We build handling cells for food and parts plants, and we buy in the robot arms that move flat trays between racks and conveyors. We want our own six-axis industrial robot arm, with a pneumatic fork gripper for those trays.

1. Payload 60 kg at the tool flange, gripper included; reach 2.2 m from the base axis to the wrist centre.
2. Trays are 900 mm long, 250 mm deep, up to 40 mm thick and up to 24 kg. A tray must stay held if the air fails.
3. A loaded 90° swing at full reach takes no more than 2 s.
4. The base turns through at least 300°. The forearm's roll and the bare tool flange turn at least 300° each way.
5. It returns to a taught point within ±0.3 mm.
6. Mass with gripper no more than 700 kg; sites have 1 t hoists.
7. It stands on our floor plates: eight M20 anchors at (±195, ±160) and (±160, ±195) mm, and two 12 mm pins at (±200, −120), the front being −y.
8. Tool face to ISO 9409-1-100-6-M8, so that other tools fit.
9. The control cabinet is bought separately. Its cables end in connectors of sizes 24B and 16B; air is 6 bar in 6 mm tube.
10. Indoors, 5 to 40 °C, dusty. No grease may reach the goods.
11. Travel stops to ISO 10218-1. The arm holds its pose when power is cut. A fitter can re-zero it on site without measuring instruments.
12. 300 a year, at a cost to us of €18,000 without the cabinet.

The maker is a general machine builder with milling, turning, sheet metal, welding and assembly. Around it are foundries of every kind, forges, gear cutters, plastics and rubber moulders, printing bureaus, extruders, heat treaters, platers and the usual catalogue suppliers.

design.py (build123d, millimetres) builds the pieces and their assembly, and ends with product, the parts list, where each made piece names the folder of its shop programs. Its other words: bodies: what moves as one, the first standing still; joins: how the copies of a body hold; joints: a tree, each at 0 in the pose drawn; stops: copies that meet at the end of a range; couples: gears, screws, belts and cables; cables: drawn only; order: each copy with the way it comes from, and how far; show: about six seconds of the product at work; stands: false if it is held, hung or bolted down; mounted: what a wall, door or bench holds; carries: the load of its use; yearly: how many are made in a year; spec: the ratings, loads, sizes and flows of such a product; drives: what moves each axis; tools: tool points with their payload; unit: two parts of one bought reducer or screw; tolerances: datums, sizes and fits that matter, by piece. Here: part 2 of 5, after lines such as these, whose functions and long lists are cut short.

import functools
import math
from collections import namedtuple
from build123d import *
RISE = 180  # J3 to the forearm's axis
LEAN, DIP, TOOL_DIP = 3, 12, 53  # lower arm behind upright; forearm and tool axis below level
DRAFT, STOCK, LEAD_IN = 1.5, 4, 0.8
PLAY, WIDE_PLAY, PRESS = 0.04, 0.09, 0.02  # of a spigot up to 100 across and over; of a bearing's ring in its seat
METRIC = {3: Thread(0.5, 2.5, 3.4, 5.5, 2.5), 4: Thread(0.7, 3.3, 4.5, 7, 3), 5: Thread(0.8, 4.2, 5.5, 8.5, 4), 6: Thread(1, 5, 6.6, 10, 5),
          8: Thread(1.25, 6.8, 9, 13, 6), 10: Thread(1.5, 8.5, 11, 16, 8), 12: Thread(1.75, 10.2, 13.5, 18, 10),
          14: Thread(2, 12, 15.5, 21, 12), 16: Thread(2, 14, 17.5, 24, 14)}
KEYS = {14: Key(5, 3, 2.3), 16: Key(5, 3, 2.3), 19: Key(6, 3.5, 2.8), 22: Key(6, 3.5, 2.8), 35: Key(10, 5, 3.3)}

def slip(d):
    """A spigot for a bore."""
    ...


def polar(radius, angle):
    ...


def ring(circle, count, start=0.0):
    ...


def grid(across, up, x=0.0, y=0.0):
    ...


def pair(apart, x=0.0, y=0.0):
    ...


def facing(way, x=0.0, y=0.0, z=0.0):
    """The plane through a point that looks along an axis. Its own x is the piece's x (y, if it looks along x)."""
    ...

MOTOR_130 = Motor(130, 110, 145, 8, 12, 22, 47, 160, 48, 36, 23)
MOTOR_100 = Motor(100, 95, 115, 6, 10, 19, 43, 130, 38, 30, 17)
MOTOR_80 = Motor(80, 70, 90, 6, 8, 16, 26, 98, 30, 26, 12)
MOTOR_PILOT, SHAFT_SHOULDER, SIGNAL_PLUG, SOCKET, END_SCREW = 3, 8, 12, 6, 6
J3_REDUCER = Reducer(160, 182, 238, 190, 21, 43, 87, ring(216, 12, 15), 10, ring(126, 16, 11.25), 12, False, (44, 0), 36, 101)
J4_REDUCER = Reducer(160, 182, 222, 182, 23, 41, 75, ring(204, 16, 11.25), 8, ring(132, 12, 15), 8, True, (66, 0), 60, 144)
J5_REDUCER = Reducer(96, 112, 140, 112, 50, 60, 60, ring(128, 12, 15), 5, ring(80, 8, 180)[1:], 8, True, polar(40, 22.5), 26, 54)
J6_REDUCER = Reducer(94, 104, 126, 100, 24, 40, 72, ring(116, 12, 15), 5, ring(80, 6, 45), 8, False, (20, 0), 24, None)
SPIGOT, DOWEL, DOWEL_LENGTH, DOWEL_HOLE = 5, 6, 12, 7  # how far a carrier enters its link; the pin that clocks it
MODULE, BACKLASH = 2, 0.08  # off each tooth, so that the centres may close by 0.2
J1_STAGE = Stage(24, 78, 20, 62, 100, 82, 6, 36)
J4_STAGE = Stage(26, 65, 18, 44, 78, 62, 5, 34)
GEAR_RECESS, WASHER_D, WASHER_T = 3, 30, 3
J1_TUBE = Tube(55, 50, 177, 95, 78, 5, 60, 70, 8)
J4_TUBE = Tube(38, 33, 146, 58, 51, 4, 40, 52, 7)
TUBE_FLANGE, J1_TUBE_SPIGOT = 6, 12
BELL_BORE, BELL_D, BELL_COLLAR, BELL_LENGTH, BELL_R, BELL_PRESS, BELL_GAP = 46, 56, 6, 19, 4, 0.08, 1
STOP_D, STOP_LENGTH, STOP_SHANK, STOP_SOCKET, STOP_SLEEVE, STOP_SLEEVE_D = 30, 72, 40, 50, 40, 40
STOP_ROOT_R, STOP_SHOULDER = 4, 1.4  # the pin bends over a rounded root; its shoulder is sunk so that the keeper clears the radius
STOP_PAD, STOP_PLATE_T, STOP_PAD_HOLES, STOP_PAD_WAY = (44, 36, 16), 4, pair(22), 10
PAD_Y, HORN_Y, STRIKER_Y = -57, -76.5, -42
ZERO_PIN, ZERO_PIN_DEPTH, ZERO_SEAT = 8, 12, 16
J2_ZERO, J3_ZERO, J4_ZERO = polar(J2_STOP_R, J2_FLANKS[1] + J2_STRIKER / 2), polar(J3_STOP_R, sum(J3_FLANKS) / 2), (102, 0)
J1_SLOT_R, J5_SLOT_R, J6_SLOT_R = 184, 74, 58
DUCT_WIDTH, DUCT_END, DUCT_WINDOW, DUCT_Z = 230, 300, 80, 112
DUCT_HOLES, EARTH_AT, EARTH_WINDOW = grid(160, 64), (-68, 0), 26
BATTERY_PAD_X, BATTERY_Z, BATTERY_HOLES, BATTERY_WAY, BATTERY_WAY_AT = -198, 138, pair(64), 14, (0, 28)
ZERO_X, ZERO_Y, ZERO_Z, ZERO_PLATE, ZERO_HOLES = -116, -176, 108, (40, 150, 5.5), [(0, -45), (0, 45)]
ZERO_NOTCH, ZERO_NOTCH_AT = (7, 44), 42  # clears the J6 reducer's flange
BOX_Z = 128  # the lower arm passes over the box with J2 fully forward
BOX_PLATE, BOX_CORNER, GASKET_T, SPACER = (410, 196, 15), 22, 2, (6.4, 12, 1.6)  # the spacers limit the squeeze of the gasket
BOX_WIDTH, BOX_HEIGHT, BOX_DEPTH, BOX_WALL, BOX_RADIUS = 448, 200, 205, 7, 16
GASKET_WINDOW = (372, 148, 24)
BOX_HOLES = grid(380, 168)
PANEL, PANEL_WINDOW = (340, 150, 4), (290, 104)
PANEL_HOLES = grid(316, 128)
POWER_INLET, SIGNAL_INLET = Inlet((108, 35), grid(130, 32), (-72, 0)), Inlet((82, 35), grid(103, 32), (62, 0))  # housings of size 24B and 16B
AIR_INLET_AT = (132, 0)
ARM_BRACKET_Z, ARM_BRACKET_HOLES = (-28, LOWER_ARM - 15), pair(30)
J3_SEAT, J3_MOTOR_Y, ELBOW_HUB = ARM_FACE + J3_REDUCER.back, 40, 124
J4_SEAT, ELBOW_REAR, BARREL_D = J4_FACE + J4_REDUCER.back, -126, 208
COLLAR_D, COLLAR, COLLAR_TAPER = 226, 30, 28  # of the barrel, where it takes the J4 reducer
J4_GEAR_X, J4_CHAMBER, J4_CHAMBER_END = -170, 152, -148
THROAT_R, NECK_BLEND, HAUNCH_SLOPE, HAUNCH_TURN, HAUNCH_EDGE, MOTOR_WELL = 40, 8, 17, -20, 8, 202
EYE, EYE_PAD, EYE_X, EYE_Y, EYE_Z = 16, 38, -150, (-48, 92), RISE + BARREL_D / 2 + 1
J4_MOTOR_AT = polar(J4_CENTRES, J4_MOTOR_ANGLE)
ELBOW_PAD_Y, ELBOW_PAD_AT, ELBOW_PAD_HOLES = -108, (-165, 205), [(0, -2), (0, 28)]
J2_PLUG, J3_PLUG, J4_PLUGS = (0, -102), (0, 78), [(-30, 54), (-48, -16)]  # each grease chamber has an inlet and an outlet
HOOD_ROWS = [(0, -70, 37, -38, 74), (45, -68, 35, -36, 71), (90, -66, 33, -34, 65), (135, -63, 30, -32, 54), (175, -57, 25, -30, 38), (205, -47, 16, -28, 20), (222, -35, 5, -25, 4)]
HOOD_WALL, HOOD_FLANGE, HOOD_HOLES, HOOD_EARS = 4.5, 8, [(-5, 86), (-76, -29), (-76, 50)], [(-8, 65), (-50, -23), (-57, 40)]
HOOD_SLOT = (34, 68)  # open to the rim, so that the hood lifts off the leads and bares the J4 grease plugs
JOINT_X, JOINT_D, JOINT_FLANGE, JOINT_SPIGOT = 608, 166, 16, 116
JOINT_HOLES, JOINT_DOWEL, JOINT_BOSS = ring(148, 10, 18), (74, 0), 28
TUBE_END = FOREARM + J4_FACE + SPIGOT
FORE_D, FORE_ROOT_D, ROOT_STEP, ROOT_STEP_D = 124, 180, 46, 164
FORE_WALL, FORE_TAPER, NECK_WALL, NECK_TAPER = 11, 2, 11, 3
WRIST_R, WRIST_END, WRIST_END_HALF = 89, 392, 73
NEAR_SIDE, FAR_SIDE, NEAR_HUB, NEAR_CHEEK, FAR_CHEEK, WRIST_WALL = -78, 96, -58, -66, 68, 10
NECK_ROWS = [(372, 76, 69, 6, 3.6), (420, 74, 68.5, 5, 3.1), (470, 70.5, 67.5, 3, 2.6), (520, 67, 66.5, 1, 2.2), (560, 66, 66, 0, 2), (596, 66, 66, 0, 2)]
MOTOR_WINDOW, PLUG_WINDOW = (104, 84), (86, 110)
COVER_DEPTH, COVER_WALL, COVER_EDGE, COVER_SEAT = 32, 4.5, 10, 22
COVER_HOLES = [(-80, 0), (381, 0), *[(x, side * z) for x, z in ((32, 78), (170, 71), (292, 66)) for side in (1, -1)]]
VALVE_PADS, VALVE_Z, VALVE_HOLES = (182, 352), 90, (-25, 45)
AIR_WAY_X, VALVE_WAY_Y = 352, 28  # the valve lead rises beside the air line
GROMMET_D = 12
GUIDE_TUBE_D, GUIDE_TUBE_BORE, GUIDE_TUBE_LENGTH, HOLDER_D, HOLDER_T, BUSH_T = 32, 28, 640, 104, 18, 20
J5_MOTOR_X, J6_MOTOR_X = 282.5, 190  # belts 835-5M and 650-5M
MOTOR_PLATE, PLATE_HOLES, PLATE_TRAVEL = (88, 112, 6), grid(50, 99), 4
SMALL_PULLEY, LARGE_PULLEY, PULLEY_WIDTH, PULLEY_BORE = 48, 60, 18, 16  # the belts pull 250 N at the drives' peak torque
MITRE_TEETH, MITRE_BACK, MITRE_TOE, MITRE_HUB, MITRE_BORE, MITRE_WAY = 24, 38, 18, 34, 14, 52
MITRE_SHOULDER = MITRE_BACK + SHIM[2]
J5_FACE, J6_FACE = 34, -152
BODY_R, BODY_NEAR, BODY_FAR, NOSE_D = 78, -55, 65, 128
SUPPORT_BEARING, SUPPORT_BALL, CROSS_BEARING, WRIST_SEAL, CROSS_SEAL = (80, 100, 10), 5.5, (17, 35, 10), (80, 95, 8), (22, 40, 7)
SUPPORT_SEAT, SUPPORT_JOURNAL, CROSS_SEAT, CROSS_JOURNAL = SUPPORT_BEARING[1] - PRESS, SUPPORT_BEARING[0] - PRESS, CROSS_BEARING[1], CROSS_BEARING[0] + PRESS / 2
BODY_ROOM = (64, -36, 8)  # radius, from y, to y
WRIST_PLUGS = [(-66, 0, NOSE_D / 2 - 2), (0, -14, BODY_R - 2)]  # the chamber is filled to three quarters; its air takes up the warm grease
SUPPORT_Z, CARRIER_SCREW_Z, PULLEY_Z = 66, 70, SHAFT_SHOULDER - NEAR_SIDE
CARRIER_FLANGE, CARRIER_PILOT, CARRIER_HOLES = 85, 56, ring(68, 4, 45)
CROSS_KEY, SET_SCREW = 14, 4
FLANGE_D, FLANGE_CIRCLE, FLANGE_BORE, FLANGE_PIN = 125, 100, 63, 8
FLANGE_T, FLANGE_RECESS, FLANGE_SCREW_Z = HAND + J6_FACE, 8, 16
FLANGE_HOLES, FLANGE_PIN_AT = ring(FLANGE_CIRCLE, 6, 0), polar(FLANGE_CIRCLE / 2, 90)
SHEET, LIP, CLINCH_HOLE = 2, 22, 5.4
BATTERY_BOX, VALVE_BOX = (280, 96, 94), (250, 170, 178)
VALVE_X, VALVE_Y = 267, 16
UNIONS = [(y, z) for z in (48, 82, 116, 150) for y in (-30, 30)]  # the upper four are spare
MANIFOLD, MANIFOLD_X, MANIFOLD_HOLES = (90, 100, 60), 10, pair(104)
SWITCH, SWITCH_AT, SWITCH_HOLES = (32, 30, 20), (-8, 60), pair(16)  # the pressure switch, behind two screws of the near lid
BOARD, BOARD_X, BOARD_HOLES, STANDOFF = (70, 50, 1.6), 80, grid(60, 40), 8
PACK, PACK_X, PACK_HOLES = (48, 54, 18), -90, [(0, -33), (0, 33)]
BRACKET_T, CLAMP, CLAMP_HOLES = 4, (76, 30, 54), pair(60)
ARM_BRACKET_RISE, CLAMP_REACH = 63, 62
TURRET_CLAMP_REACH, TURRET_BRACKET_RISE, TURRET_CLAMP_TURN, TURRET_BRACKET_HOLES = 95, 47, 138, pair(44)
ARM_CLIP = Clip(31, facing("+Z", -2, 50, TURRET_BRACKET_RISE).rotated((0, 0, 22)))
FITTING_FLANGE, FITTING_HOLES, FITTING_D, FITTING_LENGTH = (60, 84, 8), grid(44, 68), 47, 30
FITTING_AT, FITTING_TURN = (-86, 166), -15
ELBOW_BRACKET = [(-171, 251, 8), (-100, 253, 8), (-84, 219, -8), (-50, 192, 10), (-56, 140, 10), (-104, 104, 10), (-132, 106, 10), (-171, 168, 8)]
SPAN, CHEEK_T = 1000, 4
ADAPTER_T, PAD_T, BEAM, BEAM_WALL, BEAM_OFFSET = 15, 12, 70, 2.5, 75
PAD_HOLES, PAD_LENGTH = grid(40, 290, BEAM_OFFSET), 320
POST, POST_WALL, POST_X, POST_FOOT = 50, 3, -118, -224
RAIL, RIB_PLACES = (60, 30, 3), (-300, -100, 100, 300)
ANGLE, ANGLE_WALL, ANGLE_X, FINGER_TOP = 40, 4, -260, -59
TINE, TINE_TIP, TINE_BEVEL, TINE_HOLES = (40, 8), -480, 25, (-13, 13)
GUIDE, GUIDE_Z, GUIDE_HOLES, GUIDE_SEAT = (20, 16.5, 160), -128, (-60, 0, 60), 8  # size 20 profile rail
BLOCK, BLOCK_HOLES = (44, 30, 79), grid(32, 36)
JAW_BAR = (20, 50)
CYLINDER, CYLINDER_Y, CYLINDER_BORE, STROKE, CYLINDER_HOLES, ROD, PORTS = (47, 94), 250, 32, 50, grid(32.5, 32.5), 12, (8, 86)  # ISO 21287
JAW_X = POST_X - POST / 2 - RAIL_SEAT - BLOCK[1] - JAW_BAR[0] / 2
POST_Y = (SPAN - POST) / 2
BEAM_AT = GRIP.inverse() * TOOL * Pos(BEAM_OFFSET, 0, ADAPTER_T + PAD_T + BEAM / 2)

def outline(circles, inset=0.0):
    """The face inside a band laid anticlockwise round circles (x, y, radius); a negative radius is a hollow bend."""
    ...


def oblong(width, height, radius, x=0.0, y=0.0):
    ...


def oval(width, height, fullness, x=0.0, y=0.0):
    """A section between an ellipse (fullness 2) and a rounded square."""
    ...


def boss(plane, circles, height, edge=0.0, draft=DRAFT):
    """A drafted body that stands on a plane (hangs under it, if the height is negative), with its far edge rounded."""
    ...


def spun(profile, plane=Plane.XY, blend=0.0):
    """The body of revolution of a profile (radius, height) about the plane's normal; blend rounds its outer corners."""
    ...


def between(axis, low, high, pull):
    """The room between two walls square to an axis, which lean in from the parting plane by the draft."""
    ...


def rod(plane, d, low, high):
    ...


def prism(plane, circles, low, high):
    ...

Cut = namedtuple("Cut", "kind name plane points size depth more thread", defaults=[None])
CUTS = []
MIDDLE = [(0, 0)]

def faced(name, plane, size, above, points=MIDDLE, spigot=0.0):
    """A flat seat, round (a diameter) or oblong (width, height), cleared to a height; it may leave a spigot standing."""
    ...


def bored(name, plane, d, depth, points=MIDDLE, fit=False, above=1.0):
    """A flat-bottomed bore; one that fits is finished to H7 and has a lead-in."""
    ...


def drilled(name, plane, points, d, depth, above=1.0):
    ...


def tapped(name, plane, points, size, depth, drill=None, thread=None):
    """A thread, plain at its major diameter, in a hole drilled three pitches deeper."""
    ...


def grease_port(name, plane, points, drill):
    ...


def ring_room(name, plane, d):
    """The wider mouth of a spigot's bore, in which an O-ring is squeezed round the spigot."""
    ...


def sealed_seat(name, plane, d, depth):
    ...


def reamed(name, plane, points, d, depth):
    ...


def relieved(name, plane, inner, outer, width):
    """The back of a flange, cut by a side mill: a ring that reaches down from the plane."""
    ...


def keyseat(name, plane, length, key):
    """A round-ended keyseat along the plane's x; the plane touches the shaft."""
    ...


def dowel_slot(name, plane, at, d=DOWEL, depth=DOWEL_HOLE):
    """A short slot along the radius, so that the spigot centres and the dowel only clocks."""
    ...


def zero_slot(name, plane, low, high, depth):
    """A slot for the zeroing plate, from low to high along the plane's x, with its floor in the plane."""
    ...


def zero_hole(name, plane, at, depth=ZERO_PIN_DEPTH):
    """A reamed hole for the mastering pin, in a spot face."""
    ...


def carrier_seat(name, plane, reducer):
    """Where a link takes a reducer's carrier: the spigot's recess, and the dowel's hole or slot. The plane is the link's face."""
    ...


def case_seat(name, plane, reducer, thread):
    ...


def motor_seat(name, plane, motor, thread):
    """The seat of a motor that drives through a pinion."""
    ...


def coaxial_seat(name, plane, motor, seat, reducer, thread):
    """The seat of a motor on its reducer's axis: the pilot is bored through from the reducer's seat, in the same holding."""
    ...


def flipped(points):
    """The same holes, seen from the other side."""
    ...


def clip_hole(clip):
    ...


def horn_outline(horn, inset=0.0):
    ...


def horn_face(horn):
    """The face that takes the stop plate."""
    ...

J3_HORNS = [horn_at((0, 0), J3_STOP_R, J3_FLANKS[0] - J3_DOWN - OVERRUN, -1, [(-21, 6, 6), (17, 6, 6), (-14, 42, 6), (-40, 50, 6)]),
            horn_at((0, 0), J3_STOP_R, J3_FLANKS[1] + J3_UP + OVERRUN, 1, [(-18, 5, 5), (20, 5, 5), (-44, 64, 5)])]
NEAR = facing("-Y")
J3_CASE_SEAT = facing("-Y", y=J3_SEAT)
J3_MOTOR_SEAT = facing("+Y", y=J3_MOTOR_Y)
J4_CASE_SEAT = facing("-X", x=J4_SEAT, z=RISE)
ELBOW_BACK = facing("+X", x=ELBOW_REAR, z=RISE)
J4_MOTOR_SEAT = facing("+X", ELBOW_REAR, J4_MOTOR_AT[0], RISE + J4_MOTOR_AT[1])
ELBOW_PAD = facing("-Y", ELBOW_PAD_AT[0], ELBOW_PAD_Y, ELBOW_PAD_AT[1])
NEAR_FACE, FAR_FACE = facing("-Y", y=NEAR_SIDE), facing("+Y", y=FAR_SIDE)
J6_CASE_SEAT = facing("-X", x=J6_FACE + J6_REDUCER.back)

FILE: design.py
def elbow_skin():
    r, collar, hub = BARREL_D / 2, J4_SEAT + COLLAR, J3_MOTOR_Y + STOCK
    throat = [(0, 0, ELBOW_HUB), (-84, 163, -THROAT_R), (-150, 166, 24)]
    cheek = [*throat, (-190, 166, 12), (-190, 96, 12), (-84, -92, 26)]
    barrel = facing("+X", z=RISE)
    with BuildPart() as skin:
        with BuildPart(mode=Mode.PRIVATE) as case:
            add(spun([(0, J4_SEAT - 40), (COLLAR_D / 2, J4_SEAT - 40), (COLLAR_D / 2, collar), (r, collar + COLLAR_TAPER), (r, ELBOW_REAR + 40), (0, ELBOW_REAR + 40)], barrel, blend=20))
            add(between(Axis.X, J4_SEAT - 6, ELBOW_REAR + 7, Axis.Y), mode=Mode.INTERSECT)
        with BuildPart(mode=Mode.PRIVATE) as bulge:
            add(prism(barrel, [(0, 0, r - 2), (*J4_MOTOR_AT, 69)], J4_SEAT, ELBOW_REAR + 20))
            add(between(Axis.X, J4_SEAT + 16, ELBOW_REAR + 7, Axis.Y), mode=Mode.INTERSECT)
        add([case.part, bulge.part])
        with BuildPart(mode=Mode.PRIVATE) as web:
            add([boss(NEAR, cheek, -J3_SEAT + STOCK, edge=3), boss(NEAR, cheek, -8, edge=4)])
        with BuildPart(mode=Mode.PRIVATE) as haunch:
            add(boss(NEAR, [*throat, (-168, 160, 20), (-136, 92, 48)], -ELBOW_HUB))
            with BuildSketch(Plane.YZ.rotated((0, HAUNCH_TURN, 0))) as ramp:
                far = 2 * RISE
                Polygon((hub, -far), (far, -far), (far, far), (hub + far * math.tan(math.radians(HAUNCH_SLOPE)), far), (hub, 0), align=None)
                fillet(ramp.vertices().filter_by_position(Axis.Y, -1, 1), RISE)
            extrude(amount=far, both=True, mode=Mode.SUBTRACT)
            fillet([e for e in haunch.edges(Select.NEW) if e.bounding_box().min.Y > hub - 1], HAUNCH_EDGE)
            add(spun([(0, hub), (MOTOR_WELL / 2, hub), (MOTOR_WELL / 2 + 7, hub + 80), (0, hub + 80)], facing("+Y"), blend=5), mode=Mode.SUBTRACT)
        for neck in (web, haunch):
            add(neck.part)
            fillet([e for e in skin.edges(Select.NEW) if (e @ 0.5).Z > RISE - COLLAR_D / 2 and (e @ 0.5).X < ELBOW_REAR and abs((e @ 0.5).Y) > 25], NECK_BLEND)
        add(boss(NEAR.offset(-90), [(-131, 28, 9), (-96, 84, 10), (-155, 84, 10)], 81, edge=5, draft=2), mode=Mode.SUBTRACT)  # pocket in the haunch's front rib
        add(boss(NEAR.offset(60), oblong(44, 92, 12, ELBOW_PAD_AT[0], ELBOW_PAD_AT[1] - 2), -ELBOW_PAD_Y + 3 - 60, edge=2, draft=3))
        add([boss(NEAR, oblong(EYE_PAD + 4, 60, 7, EYE_X, EYE_Z + STOCK + 1 - 30), -y - math.copysign(EYE_PAD / 2, y), edge=3) for y in EYE_Y])
        # ear for the J3 zero, and the horns of the J3 stops
        ear = [(*J3_ZERO, 14), (0.7 * J3_ZERO[0], 0.7 * J3_ZERO[1], 28)]
        add([boss(NEAR, ear, -J3_SEAT + 2, edge=3), boss(NEAR, ear, -6, edge=3)])
        root = horn_outline(J3_HORNS[1]._replace(body=[(-36, -24, 5), (20, 5, 5), (-44, 64, 5), (-84, 70, 5)]), 0.3)
        add([boss(NEAR, root, -J3_SEAT + STOCK - 1, edge=2), boss(NEAR, root, -7, edge=3)])
        add([boss(NEAR, horn_outline(horn), -HORN_Y, edge=1.5) for horn in J3_HORNS])
        # cove round the J3 reducer, in which the first horn runs out
        with BuildPart(mode=Mode.PRIVATE) as cove:
            add(boss(NEAR, [*throat, (-134, 86, 6), (-123, 65, -8)], -HORN_Y - 3))
            add(spun([(0, -50), (ELBOW_HUB + 3, -50), (ELBOW_HUB + 3, STOCK - 1), (ELBOW_HUB + 103, STOCK + 69), (0, STOCK + 69)], J3_CASE_SEAT), mode=Mode.SUBTRACT)
        add(cove.part)
        add(boss(NEAR.offset(40), [(-134, 2, 8), (-123, 52, 9), (-157, 54, 10)], -20, edge=4, draft=4), mode=Mode.SUBTRACT)
    return skin.part


def elbow_cores():
    j3, j4, chamber = J3_REDUCER.pilot / 2 - STOCK, J4_REDUCER.pilot / 2 - STOCK, J4_CHAMBER / 2 - STOCK
    depth = J4_CHAMBER_END - J4_SEAT - STOCK
    return [spun([(0, -47), (j3 - 6, -47), (j3, -41), (j3, 50), (0, 50)], J3_CASE_SEAT),
            spun([(0, -depth), (chamber - 1, -depth), (chamber, -34), (j4, -30), (j4, 50), (0, 50)], J4_CASE_SEAT) + rod(J4_MOTOR_SEAT, MODULE * J4_STAGE.pinion + 1, -52, -4)]


def make_elbow_housing():
    with BuildPart() as elbow:
        add(elbow_skin())
        add(elbow_cores(), mode=Mode.SUBTRACT)
        faced("J3 case face", J3_CASE_SEAT, J3_REDUCER.flange + 4, 8)
        case_seat("J3", J3_CASE_SEAT, J3_REDUCER, 23)
        faced("bracket pad", ELBOW_PAD, (48, 110), 8)
        tapped("bracket screws", ELBOW_PAD, ELBOW_PAD_HOLES, 6, 14)
        faced("J3 motor face", J3_MOTOR_SEAT, 196, 8)
        coaxial_seat("J3", J3_MOTOR_SEAT, MOTOR_130, J3_CASE_SEAT, J3_REDUCER, 18)
        grease_port("grease port", J3_MOTOR_SEAT, [J3_PLUG], 28)
        faced("J4 case face", J4_CASE_SEAT, COLLAR_D + 12, 24)
        case_seat("J4", J4_CASE_SEAT, J4_REDUCER, 19)
        bored("gear chamber", J4_CASE_SEAT, J4_CHAMBER, J4_CHAMBER_END - J4_SEAT)
        bored("cable tube seat", facing("-X", x=J4_CHAMBER_END, z=RISE), J4_TUBE.pilot, ELBOW_REAR - J4_CHAMBER_END + 2 * STOCK, fit=True)
        faced("rear face", ELBOW_BACK.shift_origin((ELBOW_REAR, 25, RISE + 41)), (290, 159), 12)
        motor_seat("J4", J4_MOTOR_SEAT, MOTOR_100, 15)
        bored("J4 shaft way", J4_MOTOR_SEAT, MODULE * J4_STAGE.pinion + 9, 56)
        ring_room("cable tube seat", ELBOW_BACK, J4_TUBE.pilot)
        tapped("cable tube screws", ELBOW_BACK, ring(J4_TUBE.circle, 4, 45), J4_TUBE.screw, 12)
        tapped("hood screws", ELBOW_BACK, HOOD_HOLES, 5, 12)
        grease_port("grease ports", ELBOW_BACK, J4_PLUGS, 24)
        zero_hole("J3", J3_CASE_SEAT, J3_ZERO, 8 - J3_SEAT)
        reamed("J4 zero hole", J4_CASE_SEAT, [J4_ZERO], ZERO_PIN, ZERO_PIN_DEPTH)
        top = facing("+Z", EYE_X, 0, EYE_Z)
        faced("lifting pad", top, (EYE_PAD + 12, EYE_Y[1] - EYE_Y[0] + EYE_PAD + 16), 8, [(0, sum(EYE_Y) / 2)])
        tapped("lifting threads", top, [(0, y) for y in EYE_Y], EYE, 28, drill=33)
        for horn in J3_HORNS:
            tapped("stop plate screws", horn_face(horn), STOP_PAD_HOLES, 5, 9)
    return elbow.part


def hood_body(wall, start):
    rows = [(start, *HOOD_ROWS[0][1:]), *HOOD_ROWS[1:]]
    sections = []
    for k, (z, y0, y1, z0, z1) in enumerate(rows):
        less = wall * (1 - 0.4 * (k == len(rows) - 1))
        sections.append(Plane.XY.offset(z - wall * (k / (len(rows) - 1)) ** 3) * oval(y1 - y0 - 2 * less, z1 - z0 - 2 * less, 3.2 - 0.15 * k, (y0 + y1) / 2, (z0 + z1) / 2))
    return Solid.make_loft([s.outer_wire() for s in sections])


def hood_skin():
    with BuildPart() as skin:
        add(hood_body(0, -3))
        fillet(skin.faces().sort_by(Axis.Z)[-1].edges(), 9)
        for hole, root in zip(HOOD_HOLES, HOOD_EARS):
            add(boss(facing("+Z", z=-3), [(*hole, 8), (*root, 14)], HOOD_FLANGE + 5, draft=3))
    return skin.part


def hood_cores():
    return [hood_body(HOOD_WALL, -30)]


def make_elbow_hood():
    with BuildPart() as hood:
        add(hood_skin())
        add(hood_cores(), mode=Mode.SUBTRACT)
        rim = facing("-Z")
        faced("rim", rim.shift_origin((-20, 25, 0)), (170, 180), 10)
        drilled("screw holes", rim, flipped(HOOD_HOLES), METRIC[5].clear, HOOD_FLANGE + 3)
        faced("screw seats", facing("+Z", z=HOOD_FLANGE), METRIC[5].head + 1.5, 3, HOOD_HOLES)
        faced("cable slot", facing("-X", HOOD_ROWS[0][1] + 16, 0, HOOD_SLOT[1] / 2 - 10), (HOOD_SLOT[0], HOOD_SLOT[1] + 20), 30)
    return hood.part


def forearm_skin():
    r, flange, root = FORE_D / 2, JOINT_D / 2, FORE_ROOT_D / 2
    with BuildPart() as skin:
        with BuildSketch(Plane.XY):
            with BuildLine():
                neck, step = JOINT_X + JOINT_FLANGE, TUBE_END - ROOT_STEP
                Polyline((neck + 22, r), (neck + 8, r + 2), (neck + 2, flange), (JOINT_X - 20, flange), (JOINT_X - 20, 0), (TUBE_END + 20, 0), (TUBE_END + 20, root), (TUBE_END - 18, root),
                         (step, ROOT_STEP_D / 2), (step - 4, r + 12))
                Spline((step - 4, r + 12), (TUBE_END - 130, r + 3), (neck + 22, r), tangents=((-1, -0.2), (-1, 0)))
            make_face()
            fillet(vertices().filter_by_position(Axis.X, step - 5, step + 1), 4)
        revolve(axis=Axis.X)
        add([boss(Plane.XY, oblong(44, 46, 6, TUBE_END + 4, J4_ZERO[0] - 13), side * 10, edge=4) for side in (1, -1)])  # ear for the J4 zero
        add(between(Axis.X, JOINT_X - SPIGOT - 5, TUBE_END + 5, Axis.Z), mode=Mode.INTERSECT)
    return skin.part


def forearm_cores():
    r = FORE_D / 2 - FORE_WALL
    way = J4_TUBE.d / 2 + 2
    return [spun([(0, JOINT_X - 60), (r - FORE_TAPER, JOINT_X - 60), (r - FORE_TAPER, JOINT_X + 20), (r, JOINT_X + 100), (r + 1, TUBE_END - 130), (r + 5, TUBE_END - 62), (r - 6, TUBE_END - 34),
                  (way, TUBE_END - 26), (way, TUBE_END + 50), (0, TUBE_END + 50)], facing("+X"), blend=5)]


def make_forearm_tube():
    with BuildPart() as tube:
        add(forearm_skin())
        add(forearm_cores(), mode=Mode.SUBTRACT)
        root, joint = facing("+X", x=TUBE_END), facing("-X", x=JOINT_X)
        faced("root face", root, FORE_ROOT_D + 46, 12)
        reamed("J4 zero hole", root, [J4_ZERO], ZERO_PIN, 20)
        carrier_seat("J4", root, J4_REDUCER)
        bored("seal seat", root.offset(-SPIGOT), J4_TUBE.seal, J4_TUBE.seal_width + 1, fit=True)
        tapped("carrier screws", root.offset(-SPIGOT), J4_REDUCER.hub_holes, 8, 18)
        faced("spigot end", joint.offset(SPIGOT), JOINT_D + 10, 12)
        faced("joint face", joint, JOINT_D + 10, SPIGOT, spigot=slip(JOINT_SPIGOT))
        bored("cable holder seat", joint.offset(SPIGOT), HOLDER_D, HOLDER_T)
        relieved("screw seats", joint.offset(-JOINT_FLANGE), FORE_D + 8, JOINT_D, 10)
        drilled("joint screws", joint, JOINT_HOLES, METRIC[8].clear, JOINT_FLANGE + 1)
        reamed("joint dowel", joint, [JOINT_DOWEL], DOWEL, DOWEL_HOLE)
    return tube.part


WRIST_OUTLINE = [(0, 0, WRIST_R), (WRIST_END - 32, 32 - WRIST_END_HALF, 32), (WRIST_END - 32, WRIST_END_HALF - 32, 32)]


def neck_body(wall=0, taper=0, overrun=0):
    sections = []
    for k, (x, w, h, y, fullness) in enumerate(NECK_ROWS):
        less = wall + taper * k / (len(NECK_ROWS) - 1)
        sections.append(facing("+X", x=x - overrun * (k == 0)) * oval(2 * (w - less), 2 * (h - less), fullness, y))
    return Solid.make_loft([s.outer_wire() for s in sections])


def wrist_housing_skin():
    crowned = [(x, z, r + 3) for x, z, r in WRIST_OUTLINE]
    flange = JOINT_D / 2
    with BuildPart() as skin:
        add([boss(NEAR, crowned, -NEAR_SIDE + 3, draft=2), boss(NEAR, crowned, -FAR_SIDE - 3, draft=1.7)])
        add(neck_body())
        with BuildPart(mode=Mode.PRIVATE) as joint:
            add(spun([(0, JOINT_X - 44), (64, JOINT_X - 44), (flange, JOINT_X - 24), (flange, JOINT_X + 20), (0, JOINT_X + 20)], facing("+X"), blend=4))
            add(between(Axis.X, 500, JOINT_X + 5, Axis.Y), mode=Mode.INTERSECT)
        add([joint.part, boss(NEAR.offset(FORE_D / 2), oblong(JOINT_BOSS, JOINT_BOSS, 6, JOINT_X + 2 - JOINT_BOSS / 2), flange + 5 - FORE_D / 2, edge=2, draft=3)])
        for x in VALVE_PADS:
            pad = oblong(34, 36, 8, x, VALVE_Z - 13)
            add([boss(NEAR, pad, 42, edge=4), boss(NEAR, pad, -62, edge=4)])
    return skin.part


def wrist_housing_cores():
    nose = [(-100, -107, 20), (151, -115, 12), (141, 0, -44), (151, 115, 12), (-100, 107, 20)]
    inside = [(148, 0, 38), (166, -52, 20), (WRIST_END - 34, 32 - WRIST_END_HALF + 2, 22), (WRIST_END - 34, WRIST_END_HALF - 32 - 2, 22), (166, 52, 20)]
    with BuildPart() as room:
        add(prism(NEAR, inside, WRIST_WALL + 2 - FAR_SIDE, -NEAR_SIDE - WRIST_WALL - 2))
        fillet(room.faces().filter_by(Axis.Y).edges(), 6)
        for low, high, motor, plugs, shift in ((50, -NEAR_SIDE + 28, J6_MOTOR_X, J5_MOTOR_X, 6), (-FAR_SIDE - 28, -50, J5_MOTOR_X, J6_MOTOR_X, -4)):
            add([prism(NEAR, oblong(*MOTOR_WINDOW, 6, motor + shift), low, high), prism(NEAR, oblong(*PLUG_WINDOW, 12, plugs + 2), low, high)])
        add(neck_body(NECK_WALL, NECK_TAPER, overrun=27))
        add(rod(facing("+X"), JOINT_SPIGOT - 8, JOINT_X - 30, JOINT_X + 55))
    with BuildPart() as fork:
        add(prism(NEAR, nose, -FAR_CHEEK, -NEAR_CHEEK))
        add(rod(NEAR, 2 * WRIST_R + 4, -NEAR_HUB, -NEAR_SIDE), mode=Mode.SUBTRACT)
        add([rod(NEAR, WRIST_SEAL[1] - 2 * STOCK, 0, -NEAR_SIDE + 28), rod(NEAR, J5_REDUCER.pilot - 2 * STOCK, -FAR_SIDE - 28, 0)])
    return [room.part, fork.part]


def make_wrist_housing():
    with BuildPart() as housing:
        add(wrist_housing_skin())
        add(wrist_housing_cores(), mode=Mode.SUBTRACT)
        for name, side, motor in (("near", NEAR_FACE, J6_MOTOR_X), ("far", FAR_FACE, J5_MOTOR_X)):
            faced(f"{name} side", side.shift_origin(side.origin + ((WRIST_END - WRIST_R) / 2, 0, 0)), (WRIST_END + WRIST_R + 14, 2 * WRIST_R + 20), 6)
            tapped(f"{name} cover screws", side, COVER_HOLES, 5, 11)
            tapped(f"{name} motor plate screws", side, [(motor + x, y) for x, y in PLATE_HOLES], 5, 14.2)
        shoulder = facing("-Y", y=-SUPPORT_Z)
        bored("support bearing seat", NEAR_FACE, SUPPORT_SEAT, shoulder.origin.Y - NEAR_SIDE, fit=True)
        bored("seal seat", shoulder, WRIST_SEAL[1], NEAR_HUB - shoulder.origin.Y + 1, fit=True)
        seat = facing("+Y", y=J5_FACE + J5_REDUCER.front)
        bored("J5 case flange", FAR_FACE, J5_REDUCER.flange + 1, FAR_SIDE - seat.origin.Y)
        bored("J5 case seat", seat, J5_REDUCER.pilot, seat.origin.Y - FAR_CHEEK + 1, fit=True)
        tapped("J5 case screws", seat, J5_REDUCER.case_holes, 5, 13, drill=17.5)
        joint = facing("+X", x=JOINT_X)
        faced("joint face", joint, JOINT_D + 10, 12)
        bored("joint spigot seat", joint, JOINT_SPIGOT, SPIGOT + 1, fit=True)
        tapped("joint screws", joint, JOINT_HOLES, 8, 16, drill=39)
        dowel_slot("joint dowel slot", joint, JOINT_DOWEL)
        top = facing("+Z", z=VALVE_Z)
        faced("valve box pads", top, (50, 130), 8, [(x, 10) for x in VALVE_PADS])
        tapped("valve box screws", top, [(x, y) for x in VALVE_PADS for y in VALVE_HOLES], 6, 13)
        drilled("air line and valve lead", top, [(AIR_WAY_X, 10), (AIR_WAY_X, VALVE_WAY_Y)], GROMMET_D + 1, 32)
        zero_slot("J5", Plane((0, 0, J5_SLOT_R), x_dir=(0, 1, 0)), NEAR_SIDE + 4, NEAR_HUB + 6, 16.5)
    return housing.part


def cover_skin():
    return boss(facing("+Z", z=-2), WRIST_OUTLINE, COVER_DEPTH + 2, edge=COVER_EDGE, draft=2)


def cover_cores():
    with BuildPart() as room:
        add(boss(facing("+Z", z=-20), [(x, y, r - COVER_WALL + 0.6) for x, y, r in WRIST_OUTLINE], COVER_DEPTH - COVER_WALL + 20.5, edge=COVER_EDGE - COVER_WALL, draft=2))
        for x, y in COVER_HOLES:
            out = (Vector(0, y) if y else Vector(x, 0)).normalized() * 12
            add(prism(Plane.XY, [(x, y, 7.5), (x + out.X, y + out.Y, 12)], -21, COVER_DEPTH), mode=Mode.SUBTRACT)
    return [room.part]


def make_wrist_cover():
    with BuildPart() as cover:
        add(cover_skin())
        add(cover_cores(), mode=Mode.SUBTRACT)
        rim = facing("-Z")
        faced("rim", rim.shift_origin(((WRIST_END - WRIST_R) / 2, 0, 0)), (WRIST_END + WRIST_R + 20, 2 * WRIST_R + 20), 8)
        drilled("screw holes", rim, COVER_HOLES, METRIC[5].clear, COVER_SEAT + 1)
        faced("screw seats", facing("+Z", z=COVER_SEAT), 10, COVER_DEPTH - COVER_SEAT + 1, COVER_HOLES)
    return cover.part

def wrist_body_skin():
    with BuildPart() as skin:
        add([rod(NEAR, 2 * BODY_R, -BODY_FAR - 20, -BODY_NEAR + 20), rod(facing("-X"), NOSE_D, 0, -J6_CASE_SEAT.origin.X + 20)])
        fillet([e for e in skin.edges() if e.geom_type == GeomType.BSPLINE], 8)
        add(between(Axis.Y, BODY_NEAR - 14, BODY_FAR + 6, Axis.Z), mode=Mode.INTERSECT)
        add(between(Axis.X, J6_CASE_SEAT.origin.X - 5, 200, Axis.Z), mode=Mode.INTERSECT)
    return skin.part


def wrist_body_cores():
    far, nose, (r, low, high) = J5_REDUCER.nose / 2 - 2, J6_REDUCER.pilot / 2 - STOCK, BODY_ROOM
    with BuildPart() as room:
        add(spun([(0, BODY_NEAR - 50), (24, BODY_NEAR - 50), (24, J5_FACE + 9), (far, J5_FACE + 9), (far, BODY_FAR + 45), (0, BODY_FAR + 45)], facing("+Y")))
        add(spun([(0, 0), (23, 0), (23, 82), (nose, 82), (nose, 155), (0, 155)], facing("-X")))
        add(spun([(0, low), (r, low), (r, high), (0, high)], facing("+Y"), blend=12))
    return [room.part]


def make_wrist_body():
    with BuildPart() as body:
        add(wrist_body_skin())
        add(wrist_body_cores(), mode=Mode.SUBTRACT)
        near, far, floor = facing("-Y", y=BODY_NEAR), facing("+Y", y=BODY_FAR), facing("+Y", y=J5_FACE + SPIGOT)
        faced("near side", near, 2 * WRIST_R + 8, 16)
        sealed_seat("shaft carrier seat", near, CARRIER_PILOT, 18)
        bored("gear chamber", near, CARRIER_PILOT - 1, 82)
        tapped("shaft carrier screws", near, CARRIER_HOLES, 5, 12)
        faced("far side", far, 2 * WRIST_R + 8, 8)
        bored("room for the J5 case", far, J5_REDUCER.nose + 4, BODY_FAR - floor.origin.Y)
        carrier_seat("J5", floor, J5_REDUCER)
        tapped("carrier screws", floor.offset(-SPIGOT), J5_REDUCER.hub_holes, 8, 17, drill=19)
        faced("J6 case face", J6_CASE_SEAT, NOSE_D + 12, 12)
        case_seat("J6", J6_CASE_SEAT, J6_REDUCER, 12)
        bored("mitre gear way", J6_CASE_SEAT, MITRE_WAY, 100)
        for at, drill in zip(WRIST_PLUGS, (38, 18)):
            faced("grease plug seat", facing("+Z", *at), 18, 14)
            grease_port("grease port", facing("+Z", *at), MIDDLE, drill)
        zero_slot("J5", Plane((0, 0, J5_SLOT_R), x_dir=(0, 1, 0)), BODY_NEAR - 6, BODY_NEAR + 29, 5)
        zero_slot("J6", facing("+Z", J6_CASE_SEAT.origin.X, 0, J6_SLOT_R), -6, 27, 7)
    return body.part


def box_skin():
    return boss(facing("+Z", z=-3), oblong(BOX_WIDTH, BOX_HEIGHT, BOX_RADIUS), BOX_DEPTH + 6, edge=6, draft=1)


def box_cores():
    with BuildPart() as room:
        add(boss(facing("+Z", z=BOX_WALL), oblong(BOX_WIDTH - 2 * BOX_WALL, BOX_HEIGHT - 2 * BOX_WALL, 14), BOX_DEPTH - 10 - BOX_WALL, edge=6, draft=1))
        fillet(room.faces().sort_by(Axis.Z)[0].edges(), 4)
        for x, y in BOX_HOLES:
            add(prism(Plane.XY, [(x, y, 8), (x, y * 1.2, 13)], -31, BOX_DEPTH), mode=Mode.SUBTRACT)
        add([boss(facing("+Z", z=BOX_DEPTH - 20), oblong(*PANEL_WINDOW, 12), 45), boss(facing("+Z", z=BOX_WALL + 2), oblong(*GASKET_WINDOW), -40)])
    return [room.part]


def make_connector_box():
    with BuildPart() as box:
        add(box_skin())
        add(box_cores(), mode=Mode.SUBTRACT)
        rim, back = facing("-Z"), facing("+Z", z=BOX_DEPTH)
        faced("rim", rim, (BOX_WIDTH + 20, BOX_HEIGHT + 20), 10)
        tapped("plate screws", rim, BOX_HOLES, 6, 16)
        faced("back", back, (BOX_WIDTH + 20, BOX_HEIGHT + 20), 10)
        tapped("panel screws", back, PANEL_HOLES, 5, 12)
    return box.part


# ======== Turned pieces. A profile runs (radius, height) from the lower end of the outside up and back down the bore.
def stepped(outside, inside=(), edge=0.6):
    """A profile from diameters and the heights between them, with its outer corners chamfered."""
    def run(steps):
        return [(d / 2, z) for low, d, high in zip(steps[::2], steps[1::2], steps[2::2]) for z in (low, high)]
    corners = run(outside) + (run(inside)[::-1] if inside else [(0, outside[-1]), (0, outside[0])])
    profile = []
    for before, corner, after in zip(corners[-1:] + corners, corners, corners[1:] + corners[:1]):
        back, on = Vector(before) - Vector(corner), Vector(after) - Vector(corner)
        size = min(edge, back.length * 0.4, on.length * 0.4)
        profile += [tuple(Vector(corner) + way.normalized() * size)[:2] for way in (back, on)] if corner[0] and size and on.cross(back).Z > 0 else [corner]
    return profile


def tip_d(teeth):
    return MODULE * (teeth + 2)


def gear_outline(teeth, place=lambda radius, angle: polar(radius, math.degrees(angle)), count=None):
    """Involute teeth of 20 degrees, with one tooth on +x."""
    pitch = MODULE * teeth / 2
    base, root, tip = pitch * math.cos(math.radians(20)), pitch - 1.25 * MODULE, pitch + MODULE + 0.3
    involute = lambda r: math.sqrt(max(r / base, 1) ** 2 - 1) - math.acos(min(base / r, 1))
    half = lambda r: (math.pi * MODULE / 2 - BACKLASH) / (2 * pitch) + involute(pitch) - involute(r)
    radii = [root + (tip - root) * k / 6 for k in range(7)]
    edges = []
    for k in range(count or teeth):
        middle, step = 2 * math.pi * k / teeth, 2 * math.pi / teeth
        rise, fall = ([place(r, middle + side * half(r)) for r in radii] for side in (-1, 1))
        edges += [Edge.make_spline(rise), Edge.make_line(rise[-1], fall[-1]), Edge.make_spline(fall[::-1]), Edge.make_line(fall[0], place(root, middle + step - half(root)))]
    return Face(Wire(edges))


def gear_steps(stage):
    return (0, tip_d(stage.gear), stage.width), (0, stage.recess, GEAR_RECESS, stage.bore, stage.width)


def gear_seat(stage):
    return stage.width - stage.screw - 1


def spur_gear(stage):
    with BuildPart() as gear:
        add(spun(stepped(*gear_steps(stage))))
        extrude(gear_outline(stage.gear), stage.width, dir=(0, 0, 1), mode=Mode.INTERSECT)
        top = facing("+Z", z=stage.width)
        bored("screw seats", top, METRIC[stage.screw].head + 1, stage.width - gear_seat(stage), ring(stage.circle, 6))
        drilled("screw holes", top, ring(stage.circle, 6), METRIC[stage.screw].clear, stage.width - GEAR_RECESS + 1)
    return gear.part


def make_j1_gear():
    return spur_gear(J1_STAGE)


def make_j4_gear():
    return spur_gear(J4_STAGE)


def pinion_steps(stage, motor):
    end = motor.reach + 1
    return (SHAFT_SHOULDER, stage.hub, end - stage.width - 2, tip_d(stage.pinion), end), (SHAFT_SHOULDER, motor.shaft, end)


def keyway(d, low, high, play=0.0):
    """The slot of a hub, on +x."""
    key = KEYS[d]
    return Solid.make_box(d / 2 + key.hub, key.width + play, high - low, Plane((0, -(key.width + play) / 2, low)))


def pinion(stage, motor):
    with BuildPart() as wheel:
        add(spun(stepped(*pinion_steps(stage, motor))))
        extrude(gear_outline(stage.pinion), motor.reach + 1, dir=(0, 0, 1), mode=Mode.INTERSECT)
        add(keyway(motor.shaft, 0, motor.reach + 2), mode=Mode.SUBTRACT)
    return wheel.part


def make_j1_pinion():
    return pinion(J1_STAGE, MOTOR_130)


def make_j4_pinion():
    return pinion(J4_STAGE, MOTOR_100)


J1_TUBE_STEPS = (-J1_TUBE_SPIGOT, J1_TUBE.pilot - PLAY, 0, J1_TUBE.flange, TUBE_FLANGE, J1_TUBE.d, J1_TUBE.length), (-J1_TUBE_SPIGOT, J1_TUBE.bore, J1_TUBE.length)
BELL_STEPS = (-BELL_COLLAR, J1_TUBE.pilot + BELL_PRESS, 0, BELL_D, BELL_LENGTH - BELL_COLLAR), (-BELL_COLLAR, BELL_BORE, BELL_LENGTH - BELL_COLLAR)
J4_TUBE_STEPS = (-J4_TUBE.length, J4_TUBE.d, -20, J4_TUBE.pilot - PLAY, 0, J4_TUBE.flange, TUBE_FLANGE), (-J4_TUBE.length, J4_TUBE.bore, TUBE_FLANGE)
CARRIER_END, CARRIER_NOSE = MITRE_BACK + 2, PULLEY_Z - 3
CROSS_BEARING_Z = (CARRIER_END + CROSS_SEAL[2] + 2, CARRIER_NOSE - CROSS_BEARING[2])
CROSS_SEAL_Z = CROSS_BEARING_Z[0] - 1
CARRIER_STEPS = ((CARRIER_END, CARRIER_PILOT - PLAY, -BODY_NEAR, SUPPORT_JOURNAL, SUPPORT_Z + SUPPORT_BEARING[2] + 0.5, CARRIER_FLANGE, -NEAR_SIDE, CROSS_SEAT + 13, CARRIER_NOSE),
                 (CARRIER_END, CROSS_SEAL[1], CROSS_SEAL_Z, CROSS_SEAT, CROSS_BEARING_Z[0] + CROSS_BEARING[2], CROSS_BEARING[1] - 5, CROSS_BEARING_Z[1], CROSS_SEAT, CARRIER_NOSE))
CROSS_STEPS = (MITRE_TOE, MITRE_BORE - PLAY / 2, MITRE_SHOULDER, CROSS_SEAL[0], CROSS_BEARING_Z[0], CROSS_JOURNAL, PULLEY_Z - 1, PULLEY_BORE - PLAY / 2, PULLEY_Z + PULLEY_WIDTH), ()
CROSS_KEYS = [(MITRE_BACK - CROSS_KEY / 2 - 2, MITRE_BORE), (PULLEY_Z + PULLEY_WIDTH / 2, PULLEY_BORE)]
SPACER_STEPS = (CARRIER_NOSE, 22, PULLEY_Z), (CARRIER_NOSE, CROSS_BEARING[0] + 0.2, PULLEY_Z)
FLANGE_STEPS = (-SPIGOT, FLANGE_D, FLANGE_T), (-SPIGOT, J6_REDUCER.hub, 0, 20, FLANGE_T - FLANGE_RECESS, FLANGE_BORE, FLANGE_T)
RING_STEPS = (-FLANGE_RECESS, FLANGE_BORE - PLAY, 6), (-FLANGE_RECESS, 50, 6)
STOP_STEPS = (-STOP_SOCKET, slip(STOP_SHANK), -STOP_SHOULDER, STOP_D - 0.1, STOP_LENGTH), ()


def cable_tube(tube, steps):
    with BuildPart() as piece:
        add(spun(stepped(*steps, edge=LEAD_IN)))
        side = facing("-Z") if tube is J1_TUBE else facing("+Z", z=TUBE_FLANGE)
        drilled("screw holes", side, ring(tube.circle, 4, 45), METRIC[tube.screw].clear, TUBE_FLANGE + 1)
    return piece.part


def make_j1_cable_tube():
    return cable_tube(J1_TUBE, J1_TUBE_STEPS)


def make_j4_cable_tube():
    return cable_tube(J4_TUBE, J4_TUBE_STEPS)


def make_bell_bush():
    with BuildPart() as bush:
        add(spun(stepped(BELL_STEPS[0])))
        Hole(BELL_BORE / 2)
        fillet(bush.edges().filter_by(GeomType.CIRCLE).group_by(SortBy.RADIUS)[0], BELL_R)
    return bush.part


def make_guide_tube():
    with BuildPart() as tube:
        with BuildSketch():
            Circle(GUIDE_TUBE_D / 2)
            Circle(GUIDE_TUBE_BORE / 2, mode=Mode.SUBTRACT)
        extrude(amount=GUIDE_TUBE_LENGTH)
    return tube.part


def make_shaft_carrier():
    with BuildPart() as carrier:
        add(spun(stepped(*CARRIER_STEPS)))
        top = facing("+Z", z=-NEAR_SIDE)
        bored("screw seats", top, METRIC[5].head + 0.5, -NEAR_SIDE - CARRIER_SCREW_Z, CARRIER_HOLES)
        drilled("screw holes", top, CARRIER_HOLES, METRIC[5].clear, BODY_NEAR - NEAR_SIDE + 1)
    return carrier.part


def key_plane(z, d):
    return Plane((d / 2, 0, z), x_dir=(0, 0, 1), z_dir=(1, 0, 0))


def make_cross_shaft():
    with BuildPart() as shaft:
        add(spun(stepped(*CROSS_STEPS, edge=0.4)))
        for z, d in CROSS_KEYS:
            keyseat("keyseat", key_plane(z, d), CROSS_KEY, KEYS[d])
    return shaft.part


def make_pulley_spacer():
    with BuildPart() as spacer:
        add(spun(stepped(*SPACER_STEPS, edge=0.3)))
    return spacer.part


def make_tool_flange():
    with BuildPart() as flange:
        add(spun(stepped(*FLANGE_STEPS, edge=LEAD_IN)))
        face = facing("+Z", z=FLANGE_T)
        bored("screw seats", face, METRIC[8].head + 0.5, FLANGE_T - FLANGE_SCREW_Z, J6_REDUCER.hub_holes)
        drilled("screw holes", face, J6_REDUCER.hub_holes, METRIC[8].clear, FLANGE_T + 1)
        tapped("tool threads", face, FLANGE_HOLES, 8, 17)
        reamed("tool pin", face, [FLANGE_PIN_AT], FLANGE_PIN, FLANGE_PIN + 0.5)
        dowel_slot("carrier dowel slot", facing("-Z"), *flipped([J6_REDUCER.dowel]))
        zero_slot("J6", Plane((0, -J6_SLOT_R, 0), x_dir=(0, 0, 1), z_dir=(0, -1, 0)), -SPIGOT - 6, FLANGE_T + 6, 5)
    return flange.part


def make_centring_ring():
    with BuildPart() as piece:
        add(spun(stepped(*RING_STEPS)))
    return piece.part


def make_stop_pin():
    with BuildPart() as pin:
        add(spun(stepped(*STOP_STEPS, edge=LEAD_IN)))
        shoulder = pin.faces().filter_by(Plane.XY).sort_by(Axis.Z)[1]
        fillet(shoulder.inner_wires()[0].edges(), STOP_ROOT_R)
    return pin.part


def make_stop_sleeve():
    with BuildPart() as sleeve:
        with BuildSketch():
            Circle(STOP_SLEEVE_D / 2)
            Circle(STOP_D / 2, mode=Mode.SUBTRACT)
        extrude(amount=STOP_SLEEVE)
    return sleeve.part


def make_stop_pad():
    with BuildPart() as pad:
        Box(*STOP_PAD, align=(Align.CENTER, Align.CENTER, Align.MIN))
        drilled("screw ways", facing("+Z", z=STOP_PAD[2]), STOP_PAD_HOLES, STOP_PAD_WAY, STOP_PAD[2] + 1)
    return pad.part


# ======== Sheet and plate
def pierced(plane, points, d, depth=20.0):
    """Laser-cut round holes, down from the plane."""
    add([rod(plane.shift_origin(plane.from_local_coords(p)), d, -depth, 0) for p in points], mode=Mode.SUBTRACT)


def threaded(name, plane, points, size, thickness):
    """Threads right through a wall."""
    tapped(name, plane, points, size, thickness + 2 * METRIC[size].pitch + 0.2, drill=thickness + 3.5 * METRIC[size].pitch + 0.5)


def folded(plane, line, t, width):
    """Sheet bent at right angles, with an inner radius of one thickness, along a middle line."""
    CUTS.append(Cut("fold", "bends", plane, line, t, width, 0))
    with BuildPart() as sheet:
        with BuildSketch(plane):
            with BuildLine() as middle:
                FilletPolyline(*line, radius=1.5 * t)
            trace(middle.line, line_width=t)
        extrude(amount=width / 2, both=True)
    return sheet.part


BATTERY_LID_HOLES = grid(BATTERY_BOX[0] - LIP - 6, 52)
VALVE_LID_HOLES = grid(VALVE_BOX[0] - LIP - 6, 44, y=-VALVE_BOX[1] / 4)
VALVE_LID_SCREWS = VALVE_LID_HOLES + flipped(VALVE_LID_HOLES)


def chassis(box, screws):
    """Floor, two ends and two lips of a sheet box."""
    length, width, height = box
    x, z = (length - SHEET) / 2, height - 1.5 * SHEET
    add(folded(Plane.XZ, [(-length / 2 + LIP, z), (-x, z), (-x, SHEET / 2), (x, SHEET / 2), (x, z), (length / 2 - LIP, z)], SHEET, width - 2 * SHEET - 1))
    with Locations([(0, side * width / 2, height) for side in (-1, 1)]):
        Box(length + 2, 4 * SHEET + 2, 8 * SHEET, mode=Mode.SUBTRACT)
    pierced(facing("+Z", z=height - SHEET), screws, CLINCH_HOLE, SHEET)


def lid(box, screws, half=False):
    """Top and both sides of a sheet box, or one half of them."""
    length, width, height = box
    y, z = (width - SHEET) / 2, height - SHEET / 2
    with BuildPart() as cover:
        add(folded(Plane.YZ, [(-y, 0), (-y, z), *([(-0.2, z)] if half else [(y, z), (y, 0)])], SHEET, length))
        pierced(facing("+Z", z=height), screws, METRIC[4].clear)
    return cover.part


FLOOR = facing("+Z", z=SHEET)
BOARD_POSTS = [(BOARD_X + x, y) for x, y in BOARD_HOLES]
PACK_SCREWS = [(PACK_X + x, y) for x, y in PACK_HOLES]
MANIFOLD_SCREWS = [(MANIFOLD_X + x, y) for x, y in MANIFOLD_HOLES]
VALVE_SCREWS = [(x - VALVE_X, y - VALVE_Y) for x in VALVE_PADS for y in VALVE_HOLES]
AIR_WAY_AT = (AIR_WAY_X - VALVE_X, 10 - VALVE_Y)
VALVE_WAY_AT = (AIR_WAY_X - VALVE_X, VALVE_WAY_Y - VALVE_Y)
VALVE_FRONT = Plane((-VALVE_BOX[0] / 2, 0, 0), x_dir=(0, -1, 0), z_dir=(-1, 0, 0))
SWITCH_SEAT = facing("-Y", SWITCH_AT[0], -VALVE_BOX[1] / 2, SWITCH_AT[1])


def make_battery_box():
    with BuildPart() as box:
        chassis(BATTERY_BOX, BATTERY_LID_HOLES)
        pierced(FLOOR, BATTERY_HOLES, METRIC[6].clear)
        pierced(FLOOR, [BATTERY_WAY_AT], GROMMET_D)
        pierced(FLOOR, BOARD_POSTS, 4.2)
        pierced(FLOOR, PACK_SCREWS, CLINCH_HOLE)
    return box.part


def make_battery_lid():
    return lid(BATTERY_BOX, BATTERY_LID_HOLES)


def make_valve_box():
    with BuildPart() as box:
        chassis(VALVE_BOX, VALVE_LID_SCREWS)
        pierced(FLOOR, VALVE_SCREWS, METRIC[6].clear)
        pierced(FLOOR, [AIR_WAY_AT, VALVE_WAY_AT], GROMMET_D)
        pierced(VALVE_FRONT, UNIONS, 12.5, SHEET)
        pierced(FLOOR, MANIFOLD_SCREWS, CLINCH_HOLE)
    return box.part


def make_valve_lid():
    return lid(VALVE_BOX, VALVE_LID_HOLES, half=True)


def make_switch_lid():
    with BuildPart() as cover:
        add(make_valve_lid())
        pierced(SWITCH_SEAT, SWITCH_HOLES, METRIC[4].clear, SHEET)
    return cover.part


def plate(circles, t):
    """Starts a flat piece on z = 0, and gives its upper face."""
    extrude(outline(circles), t, dir=(0, 0, 1))
    return facing("+Z", z=t)


DUCT_ON_PLATE = [(x, y + BOX_Z - DUCT_Z) for x, y in DUCT_HOLES]


def make_box_plate():
    with BuildPart() as piece:
        top = plate(oblong(*BOX_PLATE[:2], BOX_CORNER), BOX_PLATE[2])
        pierced(top, [(0, BOX_Z - DUCT_Z)], DUCT_WINDOW)
        pierced(top, [(EARTH_AT[0], EARTH_AT[1] + BOX_Z - DUCT_Z)], EARTH_WINDOW)
        pierced(top, DUCT_ON_PLATE, METRIC[10].clear)
        drilled("box screws", top, BOX_HOLES, METRIC[6].clear, BOX_PLATE[2] + 1)
    return piece.part


def make_box_gasket():
    with BuildPart() as piece:
        top = plate(oblong(*BOX_PLATE[:2], BOX_CORNER), GASKET_T)
        extrude(outline(oblong(*GASKET_WINDOW)), GASKET_T, dir=(0, 0, 1), mode=Mode.SUBTRACT)
        pierced(top, BOX_HOLES, SPACER[1] + 0.5)
    return piece.part


INLET_SCREWS = [(inlet.at[0] + x, inlet.at[1] + y) for inlet in (POWER_INLET, SIGNAL_INLET) for x, y in inlet.holes]


def make_connector_panel():
    with BuildPart() as piece:
        top = plate(oblong(*PANEL[:2], 8), PANEL[2])
        for inlet in (POWER_INLET, SIGNAL_INLET):
            extrude(outline(oblong(*inlet.cutout, 3, *inlet.at)), PANEL[2], dir=(0, 0, 1), mode=Mode.SUBTRACT)
        pierced(top, PANEL_HOLES, METRIC[5].clear)
        pierced(top, [AIR_INLET_AT], 12.5)
        threaded("inlet screws", top, INLET_SCREWS, 4, PANEL[2])
    return piece.part


def make_zeroing_plate():
    with BuildPart() as piece:
        top = plate(oblong(*ZERO_PLATE[:2], 2), ZERO_PLATE[2])
        pierced(top, ZERO_HOLES, METRIC[6].clear)
        notch = oblong(2 * ZERO_NOTCH[0], ZERO_NOTCH[1], 3, ZERO_PLATE[0] / 2, ZERO_NOTCH_AT - ZERO_PLATE[1] / 2)
        extrude(outline(notch), ZERO_PLATE[2], dir=(0, 0, 1), mode=Mode.SUBTRACT)
    return piece.part


def make_stop_plate():
    with BuildPart() as piece:
        pierced(plate(oblong(*STOP_PAD[:2], 1), STOP_PLATE_T), STOP_PAD_HOLES, METRIC[5].clear)
    return piece.part


def make_motor_plate():
    with BuildPart() as piece:
        top = plate(oblong(*MOTOR_PLATE[:2], 8), MOTOR_PLATE[2])
        pierced(top, MIDDLE, MOTOR_80.pilot + 0.3)
        for x, y in PLATE_HOLES:
            extrude(outline([(*end, METRIC[5].clear / 2) for end in pair(PLATE_TRAVEL, x, y)]), MOTOR_PLATE[2], dir=(0, 0, 1), mode=Mode.SUBTRACT)
        threaded("motor screws", top, ring(MOTOR_80.circle, 4, 45), MOTOR_80.screw, MOTOR_PLATE[2])
    return piece.part


def make_end_washer():
    with BuildPart() as washer:
        with BuildSketch():
            Circle(WASHER_D / 2)
            Circle(METRIC[END_SCREW].clear / 2, mode=Mode.SUBTRACT)
        extrude(amount=WASHER_T)
    return washer.part


def make_arm_bracket():
    t = BRACKET_T
    with BuildPart() as bracket:
        add(folded(Plane.YZ, [(-12, t / 2), (24, t / 2), (24, ARM_BRACKET_RISE - t / 2), (CLAMP_REACH + CLAMP[1] / 2, ARM_BRACKET_RISE - t / 2)], t, CLAMP[0]))
        pierced(facing("+Z", z=t), ARM_BRACKET_HOLES, METRIC[6].clear)
        threaded("clamp screws", facing("+Z", y=CLAMP_REACH, z=ARM_BRACKET_RISE), CLAMP_HOLES, 4, t)
    return bracket.part


TURRET_CLAMP_SEAT = facing("+Z", y=-TURRET_CLAMP_REACH, z=TURRET_BRACKET_RISE).rotated((0, 0, TURRET_CLAMP_TURN))
FITTING_SEAT = facing("+Z", *FITTING_AT, BRACKET_T).rotated((0, 0, FITTING_TURN))
ELBOW_BRACKET_HOLES = [(ELBOW_PAD_AT[0] + x, ELBOW_PAD_AT[1] + y) for x, y in ELBOW_PAD_HOLES]


def make_turret_bracket():
    t, inner, outer, top = BRACKET_T, 24, -48, TURRET_BRACKET_RISE - BRACKET_T / 2
    with BuildPart() as bracket:
        add(folded(Plane.YZ, [(inner + 40, top), (inner, top), (inner, t / 2), (outer, t / 2), (outer, top), (-TURRET_CLAMP_REACH - 42, top)], t, 70))
        threaded("clip screw", ARM_CLIP.seat, [clip_hole(ARM_CLIP)], 6, t)
        pierced(facing("+Z", z=t), TURRET_BRACKET_HOLES, METRIC[6].clear)
        threaded("clamp screws", TURRET_CLAMP_SEAT, CLAMP_HOLES, 4, t)
    return bracket.part


def make_elbow_bracket():
    with BuildPart() as bracket:
        top = plate(ELBOW_BRACKET[::-1], BRACKET_T)
        pierced(top, ELBOW_BRACKET_HOLES, METRIC[6].clear)
        pierced(FITTING_SEAT, MIDDLE, FITTING_D)
        threaded("fitting screws", FITTING_SEAT, FITTING_HOLES, 4, BRACKET_T)
    return bracket.part


def make_battery_board():
    with BuildPart() as board:
        with BuildSketch():
            Rectangle(*BOARD[:2])
            with Locations(BOARD_HOLES):
                Circle(1.6, mode=Mode.SUBTRACT)
        extrude(amount=BOARD[2])
    return board.part


# ======== Gripper
ADAPTER_HOLES, ADAPTER_PIN = ring(FLANGE_CIRCLE, 6, 30), (-FLANGE_CIRCLE / 2, 0)
BEAM_UNDER = BEAM_AT * Pos(0, 0, BEAM / 2)
POST_MITRE = TOOL_DIP - 90
POST_HEIGHT = BEAM_UNDER.position.Z + (POST_X - BEAM_UNDER.position.X) * math.tan(math.radians(POST_MITRE)) - POST_FOOT
POST_FACE = Plane((-POST / 2, 0, GUIDE_Z - POST_FOOT), x_dir=(0, 1, 0), z_dir=(-1, 0, 0))
GUIDE_SCREWS = [(0, y) for y in GUIDE_HOLES]
FINGER_LENGTH, TINE_LENGTH = ANGLE_X + ANGLE - TINE_TIP, JAW_X + JAW_BAR[0] / 2 - TINE_TIP
FINGER_X, JAW_LENGTH = ANGLE_X + ANGLE / 2 + 2, SPAN - 5
FINGER_SCREWS = [(FINGER_X, y + dy) for y in RIB_PLACES for dy in TINE_HOLES]
JAW_SCREWS = [(0, y + dy) for y in (*RIB_PLACES, -CYLINDER_Y, CYLINDER_Y) for dy in TINE_HOLES]
JAW_FRONT = Plane((-JAW_BAR[0] / 2, 0, -JAW_BAR[1] / 2), x_dir=(0, 1, 0), z_dir=(-1, 0, 0))
BLOCK_SCREWS = [(side * POST_Y + x, y) for side in (-1, 1) for x, y in BLOCK_HOLES]
CYLINDER_SCREWS = [(x, side * CYLINDER_Y + y) for side in (-1, 1) for x, y in CYLINDER_HOLES]


def make_adapter():
    arm, half = BEAM / 2 - 10, PAD_LENGTH / 2 - 10
    with BuildPart() as piece:
        top = plate([(0, 0, FLANGE_D / 2 + 2), (BEAM_OFFSET - arm - 25, -80, -15), (BEAM_OFFSET - arm, -half, 10), (BEAM_OFFSET + arm, -half, 10),
                     (BEAM_OFFSET + arm, half, 10), (BEAM_OFFSET - arm, half, 10), (BEAM_OFFSET - arm - 25, 80, -15)], ADAPTER_T)
        bored("centring ring seat", facing("-Z"), FLANGE_BORE, 6.2, fit=True)
        dowel_slot("tool pin slot", facing("-Z"), ADAPTER_PIN, FLANGE_PIN, FLANGE_PIN + 0.5)
        bored("screw seats", top, METRIC[8].head + 1, 8.5, ADAPTER_HOLES)
        drilled("flange screws", top, ADAPTER_HOLES, METRIC[8].clear, ADAPTER_T + 1)
        drilled("frame screws", top, PAD_HOLES, METRIC[10].clear, ADAPTER_T + 1)
    return piece.part


def make_beam_pad():
    with BuildPart() as piece:
        top = plate(oblong(BEAM - 10, PAD_LENGTH, 6, BEAM_OFFSET), PAD_T)
        threaded("adapter screws", top, PAD_HOLES, 10, PAD_T)
    return piece.part


def square_tube(plane, side, wall, length):
    with BuildSketch(plane) as section:
        RectangleRounded(side, side, 1.5 * wall)
        RectangleRounded(side - 2 * wall, side - 2 * wall, 0.5 * wall, mode=Mode.SUBTRACT)
    extrude(section.sketch, length)


def make_beam():
    with BuildPart() as beam:
        square_tube(facing("+Y", y=-SPAN / 2), BEAM, BEAM_WALL, SPAN)
        drilled("vent", facing("-X", x=-BEAM / 2), MIDDLE, 6, BEAM_WALL + 1)
    return beam.part
